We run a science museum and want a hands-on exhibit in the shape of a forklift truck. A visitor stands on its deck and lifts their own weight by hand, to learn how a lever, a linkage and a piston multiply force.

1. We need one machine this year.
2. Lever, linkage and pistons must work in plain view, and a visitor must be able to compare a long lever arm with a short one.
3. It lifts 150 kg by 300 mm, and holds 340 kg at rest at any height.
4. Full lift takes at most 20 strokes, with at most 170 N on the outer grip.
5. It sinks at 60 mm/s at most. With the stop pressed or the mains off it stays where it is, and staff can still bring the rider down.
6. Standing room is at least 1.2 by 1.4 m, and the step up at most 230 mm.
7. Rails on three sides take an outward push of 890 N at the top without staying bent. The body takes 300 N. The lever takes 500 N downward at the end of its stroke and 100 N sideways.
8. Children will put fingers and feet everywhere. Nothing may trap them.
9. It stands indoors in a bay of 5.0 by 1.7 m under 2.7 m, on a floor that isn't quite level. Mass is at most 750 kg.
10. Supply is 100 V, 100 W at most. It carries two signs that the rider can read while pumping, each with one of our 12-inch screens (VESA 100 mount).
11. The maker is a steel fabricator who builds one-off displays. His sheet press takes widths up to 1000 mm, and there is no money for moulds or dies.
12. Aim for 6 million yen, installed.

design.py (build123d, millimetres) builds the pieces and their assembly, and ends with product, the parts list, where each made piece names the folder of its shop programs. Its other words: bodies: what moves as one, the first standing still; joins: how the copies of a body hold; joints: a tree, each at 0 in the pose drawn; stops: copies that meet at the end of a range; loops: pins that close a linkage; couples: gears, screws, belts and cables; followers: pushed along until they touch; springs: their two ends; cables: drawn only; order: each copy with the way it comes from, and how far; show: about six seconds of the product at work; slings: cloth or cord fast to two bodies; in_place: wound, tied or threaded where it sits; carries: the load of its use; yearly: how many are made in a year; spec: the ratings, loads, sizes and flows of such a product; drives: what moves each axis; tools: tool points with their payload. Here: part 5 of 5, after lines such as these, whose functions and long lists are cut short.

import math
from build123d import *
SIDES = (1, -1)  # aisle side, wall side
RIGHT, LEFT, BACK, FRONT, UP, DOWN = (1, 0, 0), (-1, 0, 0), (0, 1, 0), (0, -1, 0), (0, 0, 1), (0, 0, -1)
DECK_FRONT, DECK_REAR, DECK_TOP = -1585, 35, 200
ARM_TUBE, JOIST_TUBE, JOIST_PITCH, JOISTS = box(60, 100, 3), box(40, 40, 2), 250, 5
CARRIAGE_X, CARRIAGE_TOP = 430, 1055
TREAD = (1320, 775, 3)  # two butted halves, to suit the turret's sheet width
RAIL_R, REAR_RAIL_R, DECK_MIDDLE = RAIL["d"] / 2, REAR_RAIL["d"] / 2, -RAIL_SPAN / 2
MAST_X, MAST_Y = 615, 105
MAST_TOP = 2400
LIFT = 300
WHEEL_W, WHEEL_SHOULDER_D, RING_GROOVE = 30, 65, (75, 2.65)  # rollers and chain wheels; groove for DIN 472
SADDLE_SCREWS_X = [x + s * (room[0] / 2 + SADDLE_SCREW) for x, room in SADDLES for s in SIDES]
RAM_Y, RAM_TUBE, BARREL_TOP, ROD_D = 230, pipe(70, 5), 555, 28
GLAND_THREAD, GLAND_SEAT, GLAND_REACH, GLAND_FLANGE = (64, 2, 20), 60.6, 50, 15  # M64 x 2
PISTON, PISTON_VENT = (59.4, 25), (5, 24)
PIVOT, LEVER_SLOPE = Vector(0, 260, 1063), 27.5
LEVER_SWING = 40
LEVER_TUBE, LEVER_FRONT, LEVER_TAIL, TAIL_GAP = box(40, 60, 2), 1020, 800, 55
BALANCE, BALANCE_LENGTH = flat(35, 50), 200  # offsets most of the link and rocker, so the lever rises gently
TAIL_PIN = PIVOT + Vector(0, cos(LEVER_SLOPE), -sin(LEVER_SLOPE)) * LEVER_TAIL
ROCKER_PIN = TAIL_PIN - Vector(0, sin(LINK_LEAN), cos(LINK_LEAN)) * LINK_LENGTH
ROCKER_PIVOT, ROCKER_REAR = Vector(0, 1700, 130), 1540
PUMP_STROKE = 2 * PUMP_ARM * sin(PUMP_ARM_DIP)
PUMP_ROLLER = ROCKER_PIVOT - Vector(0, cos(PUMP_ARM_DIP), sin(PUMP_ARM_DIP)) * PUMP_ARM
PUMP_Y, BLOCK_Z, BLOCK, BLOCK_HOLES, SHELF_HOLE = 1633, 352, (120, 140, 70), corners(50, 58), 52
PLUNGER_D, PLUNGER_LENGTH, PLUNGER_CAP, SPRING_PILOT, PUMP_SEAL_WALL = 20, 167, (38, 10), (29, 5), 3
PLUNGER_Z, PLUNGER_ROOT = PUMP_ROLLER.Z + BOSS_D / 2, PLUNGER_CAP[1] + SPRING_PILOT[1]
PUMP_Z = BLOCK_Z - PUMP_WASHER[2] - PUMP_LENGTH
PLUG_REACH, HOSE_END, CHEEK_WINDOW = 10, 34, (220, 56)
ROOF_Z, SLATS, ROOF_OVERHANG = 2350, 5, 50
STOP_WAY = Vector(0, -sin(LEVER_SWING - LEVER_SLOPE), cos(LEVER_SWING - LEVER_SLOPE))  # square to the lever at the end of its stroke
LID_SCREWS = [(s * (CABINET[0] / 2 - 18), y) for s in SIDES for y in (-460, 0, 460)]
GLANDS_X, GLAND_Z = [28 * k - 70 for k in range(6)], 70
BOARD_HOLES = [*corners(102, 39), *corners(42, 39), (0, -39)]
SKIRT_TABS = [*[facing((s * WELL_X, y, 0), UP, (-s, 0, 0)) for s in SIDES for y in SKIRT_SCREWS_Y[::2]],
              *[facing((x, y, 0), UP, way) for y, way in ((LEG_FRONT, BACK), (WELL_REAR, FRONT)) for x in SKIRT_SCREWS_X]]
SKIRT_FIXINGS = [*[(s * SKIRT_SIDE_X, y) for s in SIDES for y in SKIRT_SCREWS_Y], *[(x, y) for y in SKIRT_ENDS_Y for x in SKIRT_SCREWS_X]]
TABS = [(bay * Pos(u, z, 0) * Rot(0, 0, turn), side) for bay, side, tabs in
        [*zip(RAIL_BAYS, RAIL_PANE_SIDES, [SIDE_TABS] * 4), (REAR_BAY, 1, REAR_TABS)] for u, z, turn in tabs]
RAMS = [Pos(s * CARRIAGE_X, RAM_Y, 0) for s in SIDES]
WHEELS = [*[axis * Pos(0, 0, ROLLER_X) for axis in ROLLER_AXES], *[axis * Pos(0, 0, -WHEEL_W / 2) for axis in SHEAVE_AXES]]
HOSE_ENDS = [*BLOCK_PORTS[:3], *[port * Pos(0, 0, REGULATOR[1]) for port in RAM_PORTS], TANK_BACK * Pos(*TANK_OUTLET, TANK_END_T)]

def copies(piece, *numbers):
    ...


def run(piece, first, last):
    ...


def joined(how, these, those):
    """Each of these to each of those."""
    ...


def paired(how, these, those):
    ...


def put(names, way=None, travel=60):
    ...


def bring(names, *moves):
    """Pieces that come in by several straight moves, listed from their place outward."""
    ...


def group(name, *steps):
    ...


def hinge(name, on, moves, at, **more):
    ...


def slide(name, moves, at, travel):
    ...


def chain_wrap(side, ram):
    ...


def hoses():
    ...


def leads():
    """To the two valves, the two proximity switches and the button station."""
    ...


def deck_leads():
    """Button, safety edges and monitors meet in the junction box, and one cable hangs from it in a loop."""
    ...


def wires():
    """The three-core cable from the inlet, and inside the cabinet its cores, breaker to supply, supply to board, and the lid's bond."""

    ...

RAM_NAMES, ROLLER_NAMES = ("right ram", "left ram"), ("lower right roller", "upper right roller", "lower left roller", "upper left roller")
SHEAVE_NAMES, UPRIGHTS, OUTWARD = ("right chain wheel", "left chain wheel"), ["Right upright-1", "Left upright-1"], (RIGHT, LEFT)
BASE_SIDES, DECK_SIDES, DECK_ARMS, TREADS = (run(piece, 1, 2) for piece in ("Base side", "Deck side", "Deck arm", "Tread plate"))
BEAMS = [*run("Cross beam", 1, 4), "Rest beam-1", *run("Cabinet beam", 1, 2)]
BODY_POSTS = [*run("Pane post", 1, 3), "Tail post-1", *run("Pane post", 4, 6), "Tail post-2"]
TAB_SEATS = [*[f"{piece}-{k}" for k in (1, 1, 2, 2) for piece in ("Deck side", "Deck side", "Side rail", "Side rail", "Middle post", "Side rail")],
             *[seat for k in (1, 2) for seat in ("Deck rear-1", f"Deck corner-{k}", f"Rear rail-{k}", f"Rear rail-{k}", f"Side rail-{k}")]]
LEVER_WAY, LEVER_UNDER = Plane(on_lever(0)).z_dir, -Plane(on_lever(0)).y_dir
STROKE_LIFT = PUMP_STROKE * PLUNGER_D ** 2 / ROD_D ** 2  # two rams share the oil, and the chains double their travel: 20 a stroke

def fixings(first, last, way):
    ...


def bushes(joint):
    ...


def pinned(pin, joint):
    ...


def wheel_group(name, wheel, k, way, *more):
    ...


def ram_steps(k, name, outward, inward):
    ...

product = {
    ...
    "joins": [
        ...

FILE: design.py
        *[[f"{a}-{k}", f"{b}-{k}", "weld"] for k in (1, 2) for a, b in (
            ("Deck corner", "Deck side"), ("Deck corner", "Deck arm"), ("Carriage upright", "Deck arm"), ("Carriage bar", "Carriage upright"),
            ("Chain bracket", "Carriage upright"), ("Side rail", "Deck side"), ("Middle post", "Deck side"), ("Middle post", "Side rail"),
            ("Side rail", "Deck corner"), ("Rear rail", "Side rail"), ("Rail stay", "Rear rail"), ("Rail stay", "Carriage bar"), ("Sign rim", "Sign back"))],
        *paired("weld", run("Axle", 1, 4), copies("Carriage upright", 1, 1, 2, 2)),
        *paired("weld", run("Bracket gusset", 1, 4), copies("Carriage upright", 1, 1, 2, 2)),
        *paired("weld", run("Bracket gusset", 1, 4), copies("Chain bracket", 1, 1, 2, 2)),
        *paired("weld", run("Pane tab", 1, len(TABS)), TAB_SEATS),
        # Bearings, bushes, wipers, standoffs and tube plugs
        *paired("press", run("Bearing outer ring", 1, 6), [*run("Mast roller", 1, 4), *run("Chain wheel", 1, 2)]),
        *paired("press", run("Bush", 1, 10), [*copies("Pivot boss", 1, 1, 2, 2), *copies("Link boss", 1, 1, 2, 2), *copies("Pump roller", 1, 1)]),
        *paired("press", run("Rod wiper", 1, 2), run("Ram gland", 1, 2)), ["Plunger wiper-1", "Pump barrel-1", "press"],
        *joined("press", [*run("Standoff", 1, len(BOARD_HOLES)), *run("Lid nut", 1, len(LID_SCREWS)), *run("Earth stud", 1, 2)], ["Cabinet-1"]),
        ["Earth stud-3", "Cabinet lid-1", "press"],
        *joined("press", run("Plinth plug", 1, 2), ["Plinth front-1"]),
        *[[f"{a}-{k}", f"{b}-{k}", "press"] for k in (1, 2) for a, b in (
            ("Base plug", "Base side"), ("Upright plug", "Carriage upright"), ("Bar plug", "Carriage bar"), ("Stay plug", "Sign stay"))],
        *paired("press", run("Sign post plug", 1, 4), copies("Sign post", 1, 2, 1, 2)),
        *paired("press", run("Roof plug", 1, 4), copies("Roof rail", 1, 2, 1, 2)),
        *paired("press", run("Post plug", 1, 8), BODY_POSTS),
        # Rivet nuts
        *paired("crimp", run("Buffer nut", 1, 6), [*copies("Plinth leg", 1, 1, 2, 2), "Rest beam-1", "Stop bar-1"]),
        *[join for k in (1, 2) for join in (*joined("crimp", run("Tread nut", 6 * k - 5, 6 * k), [f"Deck arm-{k}"]),
                                            *joined("crimp", run("Pillar nut", 1, 8)[k - 1::4] + run("Pillar nut", 1, 8)[4 - k::4], [f"Sign post-{k}"]))],
        # Adhesive and clips. The screws in the rams, covers, collars and fulcrum are set with threadlocker, which isn't listed
        *paired("glue", run("Cable clip", 1, 5), [*["Right upright-1"] * 3, *["Carriage upright-1"] * 2]), ["Cable tie-1", "Ram barrel-1", "tie"],
        *joined("glue", ["Notice-1", "Rules plate-1", "Niche floor-1", *run("Niche cheek", 1, 2)], ["Rear pane-1"]), ["Far grip-1", "Lever-1", "glue"],
        *joined("glue", ["Niche floor-1", "Niche back-1"], run("Niche cheek", 1, 2)), *joined("glue", ["Notice holder-1"], ["Notice-2", "Carriage bar-2"]),
        *joined("glue", ["Slot shutter-1"], copies("Pedestal leg", 1, 3)), *joined("glue", run("Shroud cheek", 1, 2), ["Shroud roof-1"]),
        *paired("glue", run("Pane rib", 1, 2), run("Body pane", 1, 2)), *joined("glue", ["Skirt-1"], ["Skirt foot frame-1", "Skirt top frame-1"]),
        *paired("glue", [*run("Side safety edge", 1, 2), "Front safety edge-1", "Rear safety edge-1"], [*DECK_SIDES, "Deck front-1", "Deck rear-1"]),
        *paired("glue", run("Rail cap", 1, 2), run("Rear rail", 1, 2)),
        *joined("snap", ["Power supply-1", "Breaker-1"], ["Top-hat rail-1"]),
        *paired("snap", run("Pin circlip", 1, 5), [*run("Pivot pin", 1, 2), *run("Link pin", 1, 3)]),
    ],
    "joints": [
        hinge("lever", "frame", "lever", PIVOT, range=[0, LEVER_SWING], holds_by="hand"),
        hinge("link", "lever", "link", TAIL_PIN),
        hinge("rocker", "frame", "rocker", ROCKER_PIVOT),
        hinge("pump roller", "rocker", "pump roller", PUMP_ROLLER),
        slide("plunger", "plunger", (0, PUMP_Y, PUMP_Z), PUMP_STROKE),
        slide("lift", "platform", (0, MAST_Y, DECK_TOP), LIFT),
        *[slide(name, name, (s * CARRIAGE_X, RAM_Y, BARREL_TOP), LIFT / 2) for s, name in zip(SIDES, RAM_NAMES)],
        *[hinge(name, body, name, (wheel * Pos(0, 0, WHEEL_W / 2)).position)
          for name, body, wheel in zip(ROLLER_NAMES + SHEAVE_NAMES, ("platform",) * 4 + RAM_NAMES, WHEELS)],
    ],
    "loops": [{"between": ["link", "rocker"], "at": list(ROCKER_PIN), "axis": list(RIGHT)}],
    "followers": [{"joint": "plunger", "between": ["Plunger-1", "Pump roller-1"], "toward": -1}],
    "couples": [{"follows": name, "drive": "lift", "ratio": 0.5, "cable": True} for name in RAM_NAMES],
    "stops": [
        {"joint": "lever", "at": 0, "between": ["Rocker-1", "Rocker buffer-1"]},
        {"joint": "lever", "at": LEVER_SWING, "between": ["Lever-1", "Lever buffer-1"]},
        {"joint": "lift", "at": 0, "between": ["Deck side-1", "Deck buffer-1"]},
        {"joint": "lift", "at": LIFT, "between": ["Mast roller-1", "Mast stop-1"]},
    ],
    "slings": [["Skirt-1", "frame", "platform"]],
    "springs": [{"copy": "Pump spring-1", "from": ["plunger", [0, PUMP_Y, PLUNGER_Z + PLUNGER_CAP[1]]], "to": ["frame", [0, PUMP_Y, PUMP_Z + SPRING_PILOT[1]]]}],
    # Two 28 rods through 2:1 chains, less 5% for friction: 4100 N at the rated 70 bar (180 N on the far grip), 4680 N at the relief valve's 80 bar.
    # Deck and payload take 61 bar and 120 to 150 N on the far grip. The speed is that of lowering; pumping gives about 10.
    "drives": [{"joint": "lift", "by": ["Ram barrel-1", "Ram rod-1"], "rated": 4100, "peak": 4680, "speed": 50, "brake": True}],
    "tools": [{"on": "Tread plate-1", "at": [0, DECK_MIDDLE, DECK_TOP + TREAD[2]], "payload_kg": 150}],
    "carries": [{"on": TREADS, "newtons": 3340}],
    # Mains, 100 V 1 A: inlet with switch and fuse at the tail, earth-leakage breaker, supply; earth to its own stud in the cabinet, and a bond to the lid.
    # 24 V, 4.2 A from the supply to J1, fused at 4 A, 2.9 A drawn. 5 V, 20 mA from U1 for the controller U2.
    # Lowering valve, 0.75 A: J2, fed through the stop button and the relay K1 and switched by Q1, first gland.
    # Unloading valve, 0.75 A: J3, fed through the stop button alone, second gland. With the stop pressed, a lead broken or the mains off it opens,
    # the pump's oil returns to the tank, and the deck neither rises nor sinks.
    # Lower and upper proximity switch: J4 and J5 to inputs of U2, third and fourth gland.
    # Edges under the deck (in series with K1's coil, so they stop the lowering and pumping still frees), the rider's lowering button (input of U2)
    # and the monitors, 0.63 A each: J6, five cores, fifth gland, the loop and the junction box.
    # Stop button and lowering button (input of U2): J7, four cores, sixth gland.
    # Each lead has a keyed screw plug on its header, and is drawn as far as the header's top
    "cables": [*[chain_wrap(s, name) for s, name in zip(SIDES, RAM_NAMES)], *hoses(), *leads(), *deck_leads(), *wires()],
    "order": [
        # The base weldment
        put("Base side-1"), put(BEAMS, LEFT), put("Base side-2", LEFT),
        put([*run("Foot pad", 1, 5), *run("Mast pad", 1, 2), *run("Ram pad", 1, 2), *run("Levelling lug", 1, 6), *run("Pedestal leg", 1, 4),
             *run("Pump cheek", 1, 2), *run("Post pad", 1, 8), "Inlet pad-1", "Drip tray-1"], UP), put(BODY_POSTS, UP),
        put([*run("Joint plate", 1, 2), *run("Skirt tab", 7, 8)], FRONT), put(run("Plinth tongue", 1, 2), FRONT), put(run("Pedestal tie", 1, 2), UP),
        put(run("Pedestal rail", 1, 2), RIGHT), put(run("Pedestal rail", 3, 4), LEFT), put(["Pedestal top-1", "Pump shelf-1"], UP), put("Hub plate-1", RIGHT),
        put(run("Base plug", 1, 2), BACK), put(run("Levelling foot", 1, 6), DOWN, 90), put([*run("Foot nut", 1, 6), *run("Post plug", 1, 8)], UP),
        # The plinth is bolted on once the base is level
        group("plinth", put("Plinth front-1"), put(run("Plinth leg", 1, 2), BACK), put("Front sole-1", DOWN), put(run("Side sole", 1, 2), DOWN),
              put(run("Skirt tab", 1, 6), UP, 80), put("Plinth plug-1", RIGHT), put("Plinth plug-2", LEFT)),
        put("@plinth", FRONT, 300),
        *[bring(run(piece, 2 * k - 1, 2 * k), (-s * 40, 0, 0), (0, 0, 100)) for k, s in enumerate(SIDES, 1) for piece in ("Plinth washer", "Plinth bolt")],
        put(run("Buffer nut", 1, 5), UP), put([*run("Deck buffer", 1, 4), "Rocker buffer-1"], UP), put("Slot shutter-1", FRONT),
        # Mast
        *[step for k, upright in enumerate(UPRIGHTS, 1) for step in (group(f"mast {k}", put(f"Mast foot-{k}"), put(upright, UP)), put(f"@mast {k}", UP))],
        put(run("Mast bolt", 1, 8), UP, 40), put(run("Mast plug", 1, 4), FRONT, 20), put(run("Cable clip", 1, 3), BACK, 20),
        # The platform is lowered into the channels
        *[wheel_group(name, f"Mast roller-{k}", k, OUTWARD[k > 2]) for k, name in enumerate(ROLLER_NAMES, 1)],
        group("platform",
              put("Deck front-1"), put([*DECK_SIDES, *DECK_ARMS], UP, 120), put(["Deck rear-1", *run("Deck corner", 1, 2), *run("Joist", 1, JOISTS)], UP, 120),
              put(run("Carriage upright", 1, 2), BACK), put(run("Axle", 1, 2), RIGHT, 80), put(run("Axle", 3, 4), LEFT, 80),
              put([*run("Carriage bar", 1, 2), *run("Chain bracket", 1, 2)], BACK, 120), put(run("Bracket gusset", 1, 4), BACK),
              put("Sign stay-1", RIGHT), put("Sign stay-2", LEFT), put(run("Sign bar", 1, 2), FRONT), put(run("Sign post", 1, 2), FRONT),
              put("Roller hood-1", RIGHT), put("Roller hood-2", LEFT), put(run("Middle post", 1, 2), UP, 120), put(run("Side rail", 1, 2), UP, 120),
              *[bring(f"Rear rail-{k}", (-s * 20, 0, 0), (0, 0, 300)) for k, s in enumerate(SIDES, 1)], put(run("Rail stay", 1, 2), BACK),
              put(run("Pane tab", 1, 12), RIGHT), put(run("Pane tab", 13, 24), LEFT), put(run("Pane tab", 25, 34), BACK, 20),
              put([*run("Tread nut", 1, 12), *run("Stay plug", 1, 2), *run("Sign post plug", 3, 4)], UP), put([*run("Pillar nut", 1, 8), *run("Grommet", 1, 2)], FRONT),
              bring(run("Sign post plug", 1, 2), (0, 0, -20), (0, 300, 0)),
              put(run("Rail pane", 1, 2), RIGHT), *fixings(1, 12, RIGHT), put(run("Rail pane", 3, 4), LEFT), *fixings(13, 24, LEFT),
              *[put([f"Rail cap-{k}", f"Bar plug-{k}"], way, 20) for k, way in enumerate(OUTWARD[::-1], 1)],
              group("hung notice", put("Notice holder-1"), put("Notice-2", FRONT)), put("@hung notice", BACK),
              group("rear pane", put("Rear pane-1"), put(run("Niche cheek", 1, 2), BACK), put("Niche floor-1", BACK, 200), put("Niche back-1", BACK)),
              bring("@rear pane", (0, -250, 0), (0, 0, 1000)), *fixings(25, 34, FRONT), put(["Notice-1", "Rules plate-1"], FRONT),
              put("Deck button-1", FRONT), put("Button nut-1", BACK, 40), put("Junction box-1", LEFT), put(run("Junction screw", 1, 2), LEFT),
              put(run("Cable clip", 4, 5), BACK), bring(run("Upright plug", 1, 2), (0, 0, 20), (0, 300, 0)),
              put(run("Side safety edge", 1, 2), DOWN), put(["Front safety edge-1", "Rear safety edge-1"], DOWN),
              put(["Skirt top frame-1", "Skirt-1", "Skirt foot frame-1"], DOWN), put(run("Skirt top screw", 1, len(SKIRT_FIXINGS)), DOWN, 100),
              *[step for k, way in enumerate(OUTWARD, 1) for step in (
                  put(f"Fascia-{k}", way), put(run("Fascia screw", 5 * k - 4, 5 * k), way, 20),
                  put(f"@{ROLLER_NAMES[2 * k - 2]}", way), put(f"@{ROLLER_NAMES[2 * k - 1]}", way),
                  *[put(run(piece, 2 * k - 1, 2 * k), way) for piece in ("Axle circlip", "Lock screw")],
                  *[put([f"Thrust screw-{n}", f"Thrust pad-{n}"], way) for n in (2 * k - 1, 2 * k)])]),
        put("@platform", UP, MAST_TOP), put(run("Skirt foot screw", 1, len(SKIRT_TABS)), UP, 200),
        bring(TREADS[0], (0, 0, 3), (0, -60, 0), (0, 0, 1000)), put(TREADS[1], UP, 1000), put(run("Tread screw", 1, 12), UP),
        *[bring(f"Mast stop-{k}", (-s * 90, 0, 0), (0, 250, 0), (s * 400, 0, 0)) for k, s in enumerate(SIDES, 1)], put(run("Stop bolt", 1, 4), BACK, 30),
        # Rams and chains
        *ram_steps(1, RAM_NAMES[0], RIGHT, LEFT), *ram_steps(2, RAM_NAMES[1], LEFT, RIGHT),
        *[bring(copies("Ram bolt", *bolts), (0, 0, 50), (s * 30, 0, 0), (0, 0, 1100)) for s, bolts in zip(SIDES, ((1, 4, 5, 8), (2, 3, 6, 7)))],
        *[step for k, s in enumerate(SIDES * 2, 1) for step in (
            group(f"chain {k}", put(f"Chain end-{k}"), put(f"Anchor lock nut-{k}", DOWN)),
            put(f"@chain {k}", UP, 40) if k < 3 else bring(f"@chain {k}", (0, 0, 95), (-s * 120, 0, 0), (0, 0, 2200)))],
        *[bring(run("Anchor nut", k, k + 2)[::2], (0, 0, -30), (-s * 120, 0, 0), (0, 0, 1000)) for k, s in enumerate(SIDES, 1)],
        put(run("Chain cover", 1, 2), UP, 1700), put(run("Cover screw", 1, 4), UP, 1500), {**put("Cable tie-1"), "in_place": "tied"},
        put([*run("Hose saddle", 1, 2), "Loom saddle-1"], UP), put(run("Saddle screw", 1, len(SADDLE_SCREWS_X)), UP),  # tightened once hoses and cables lie
        # Rocker, pump and tank
        group("pump roller", put("Pump roller-1"), *bushes(5)),
        group("rocker", put("Rocker-1"), put(["Rocker horn-1", "Rocker fork-1"], RIGHT), put(["Rocker horn-2", "Rocker fork-2"], LEFT),
              put("Pivot boss-2", RIGHT), *bushes(2)),
        put("@rocker", FRONT, 180), *pinned("Pivot pin-2", 2), bring("@pump roller", (0, 0, 80), (0, -150, 0), (0, 0, 400)), *pinned("Link pin-3", 5),
        group("barrel", put("Pump barrel-1"), put("Plunger seal-1", DOWN, 25), put("Plunger wiper-1", DOWN, 10), put("Sealing washer-1", UP, 20)),
        group("pump", put("Valve block-1"), put([*run("Check valve", 1, 2), "Relief valve-1"], UP), put(["Unloading valve-1", "Lowering valve-1"], UP),
              put(copies("Port plug", 1, 3), RIGHT), put(["Port plug-2", "Hose end-2"], LEFT), put(["Port plug-4", "Hose end-1"], FRONT), put("Hose end-3", BACK),
              put("@barrel", DOWN), put("Pump spring-1", DOWN), put("Plunger-1", DOWN, 180)),
        put("@pump", UP, 240), put(run("Block screw", 1, 4), UP, 90),
        group("tank", put("Tank shell-1"), put("Tank front-1", FRONT), put("Tank back-1", BACK), put("Filler neck-1", UP), put("Tank stem-1", DOWN),
              put("Foot plate-5", DOWN), put("Sight glass-1", FRONT), put("Hose end-6", BACK), put("Breather-1", UP)),
        put("@tank", UP), put(run("Foot washer", 9, 10), UP, 30), put(run("Foot bolt", 9, 10), UP, 30),
        # Post, lever and link
        group("fulcrum", put("Fulcrum foot-1"), put("Fulcrum post-1", UP), put("Fulcrum cheek-1", RIGHT), put("Fulcrum cheek-2", LEFT)),
        put("@fulcrum", UP), put(run("Fulcrum bolt", 1, 4), UP, 30),
        group("lever", put("Lever-1"), put(["Pivot boss-1", "Tail fork-1"], RIGHT), put("Tail fork-2", LEFT), put("Balance weight-1", LEVER_WAY, BALANCE_LENGTH), *bushes(1),
              *[put(name, LEVER_WAY, LEVER_FRONT) for name in ("Collar-1", "Near grip-1", "Collar-2", "Collar-3", "Far grip-1")],
              put([*run("Collar screw", 1, 2), "Clamp knob-1"], LEVER_UNDER, 20)),
        bring("@lever", (0, 0, 100), LEVER_WAY * 1500), *pinned("Pivot pin-1", 1),
        group("link", put("Link-1"), put(run("Link boss", 1, 2), RIGHT), *bushes(3), *bushes(4)),
        bring("@link", (0, 300, 0), (0, 0, 1000)), *pinned("Link pin-1", 3), *pinned("Link pin-2", 4),
        # Signs, mast head and overhead guard
        *[step for k in (1, 2) for step in (
            group(f"sign {k}", put(f"Sign back-{k}"), put(f"Sign rim-{k}", FRONT), put(f"Monitor-{k}", FRONT, 80), put(run("Monitor screw", 4 * k - 3, 4 * k), BACK, 15)),
            put(f"@sign {k}", FRONT))],
        put(run("Sign pillar", 1, 8), FRONT), put(run("Sign face", 1, 2), FRONT), put(run("Face washer", 1, 8), FRONT), put(run("Face screw", 1, 8), FRONT),
        put("Mast head-1", BACK), put(run("Head bolt", 1, 4), BACK), put(run("Head nut", 1, 4), FRONT, 20),
        group("guard", put("Knee bar-1"), put("Rear post-1", RIGHT), put("Rear post-2", LEFT), put(run("Rear pillar", 1, 2), UP), put("Back bar-1", BACK),
              put(run("Roof rail", 1, 2), UP), put(run("Roof slat", 1, SLATS), UP), put(run("Front pillar", 1, 2), DOWN), put("Stop bar-1", FRONT, 100),
              put(run("Arch", 1, 2), DOWN), put(run("Arch flange", 1, 2), FRONT), put(run("Foot plate", 1, 4), DOWN),
              put(run("Roof plug", 1, 2), FRONT), put(run("Roof plug", 3, 4), BACK), put("Buffer nut-6", -STOP_WAY, 20), put("Lever buffer-1", -STOP_WAY, 20),
              put("Shroud roof-1", STOP_WAY), put(run("Shroud washer", 1, 2), STOP_WAY, 10), put(run("Shroud screw", 1, 2), STOP_WAY, 20),
              put(run("Shroud cheek", 1, 2), -STOP_WAY)),
        put("@guard", UP, 1000),
        *[step for k, s in enumerate(SIDES, 1) for step in (
            put(f"Arch shim-{k}", (s, 0, 0), 80),
            *[bring(copies(piece, 2 * k - 1, 2 * k, 2 * k + 3, 2 * k + 4), (0, 0, 30), (-s * 100, 0, 0), (0, 150, 0), (s * 400, 0, 0)) for piece in ("Foot washer", "Foot bolt")],
            *[bring(run(piece, 2 * k - 1, 2 * k), (0, 150, 0), (s * 300, 0, 0)) for piece in ("Arch washer", "Arch bolt")],
            bring(run("Arch nut", 2 * k - 1, 2 * k), (0, -20, 0), (-s * 100, 0, 0), (0, 250, 0), (s * 400, 0, 0)))],
        # Electrics
        put(["Button station-1", "Stop button-1", "Lowering button-1"], BACK),
        bring(run("Station screw", 1, 2), (0, 20, 0), (250, 0, 0)),
        bring(run("Proximity switch", 1, 2), (0, 42, 0), (-250, 0, 0)), put(run("Switch nut", 1, 2), BACK, 30),
        group("cabinet", put("Cabinet-1"), put("Gland plate-1", FRONT), put("Cabinet back-1", BACK),
              put([*run("Standoff", 1, len(BOARD_HOLES)), *run("Earth stud", 1, 2)], DOWN, 20),
              *[bring(run("Lid nut", 3 * k - 2, 3 * k), (0, 0, -10), (-s * 40, 0, 0), (0, 0, 40)) for k, s in enumerate(SIDES, 1)],
              put(run("Cable gland", 1, len(GLANDS_X)), FRONT), put("Mains gland-1", BACK)),
        bring("@cabinet", (0, 0, 900), (500, 0, 0)), put(run("Cabinet screw", 1, 4), UP, 220),
        *[put(run(f"Earth {piece}", 1, 2), UP, 220) for piece in ("lock washer", "lug", "nut")],
        put("Top-hat rail-1", UP, 220), put(run("Top-hat screw", 1, 2), UP, 220), put(["Power supply-1", "Breaker-1"], UP, 220),
        put("Control board-1", UP, 220), put(run("Board screw", 1, len(BOARD_HOLES)), UP, 220),
        group("lid", put("Cabinet lid-1"), put("Earth stud-3", UP), *[put(f"Earth {piece}-3", DOWN) for piece in ("lock washer", "lug", "nut")]),
        put("@lid", UP), put(run("Lid screw", 1, len(LID_SCREWS)), UP),
        put("Inlet box-1", UP), put(run("Inlet box screw", 1, 2), UP), put("Mains inlet-1", BACK), put(run("Inlet screw", 1, 2), BACK),
        # Panes and wheel
        put("Body pane-1", UP, 900), *fixings(35, 45, RIGHT), put("Body pane-2", LEFT), *fixings(46, 56, LEFT), put("Tail pane-1", BACK), *fixings(57, 60, BACK),
        put(run("Pane rib", 1, 2), UP),
        put(run("Hub spacer", 1, 4), RIGHT), put("Mock wheel-1", RIGHT), put(run("Hub washer", 1, 4), RIGHT), put(run("Hub screw", 1, 4), RIGHT),
        put("Wheel rim-1", RIGHT), put(run("Rim screw", 1, 2), RIGHT),
    ],
    "show": [*[step for k in range(1, 9) for step in ({"move": {"lever": LEVER_SWING, "lift": round(k * STROKE_LIFT)}, "seconds": 0.4}, {"move": {"lever": 0}, "seconds": 0.3})],
             {"move": {"lift": 0}, "seconds": 3.4}],
    "spec": {"grams": 580000,
             "volts": 100, "watts": 75,
             "mates": [["Sign back-1", "VESA 100"], ["Valve block-1", "G1/4"]],
             "work": [{"drive": "lever", "by": "arm", "out": "plunger", "travel": math.floor(PUMP_STROKE), "newtons": 1920},  # 61 bar with the payload
                      {"drive": "lift", "by": "fluid", "out": "lift", "travel": LIFT, "newtons": 1470, "rated": 4100}],
             "flows": [{"of": "oil", "bar": 100, "in": list((port * Pos(0, 0, HOSE_END - 2)).position), "bore": 4,
                        "out": list((ram * Pos(0, PISTON_VENT[1], BARREL_TOP - GLAND_REACH - 10)).position)} for port, ram in zip(HOSE_ENDS[3:], RAMS)]},
}
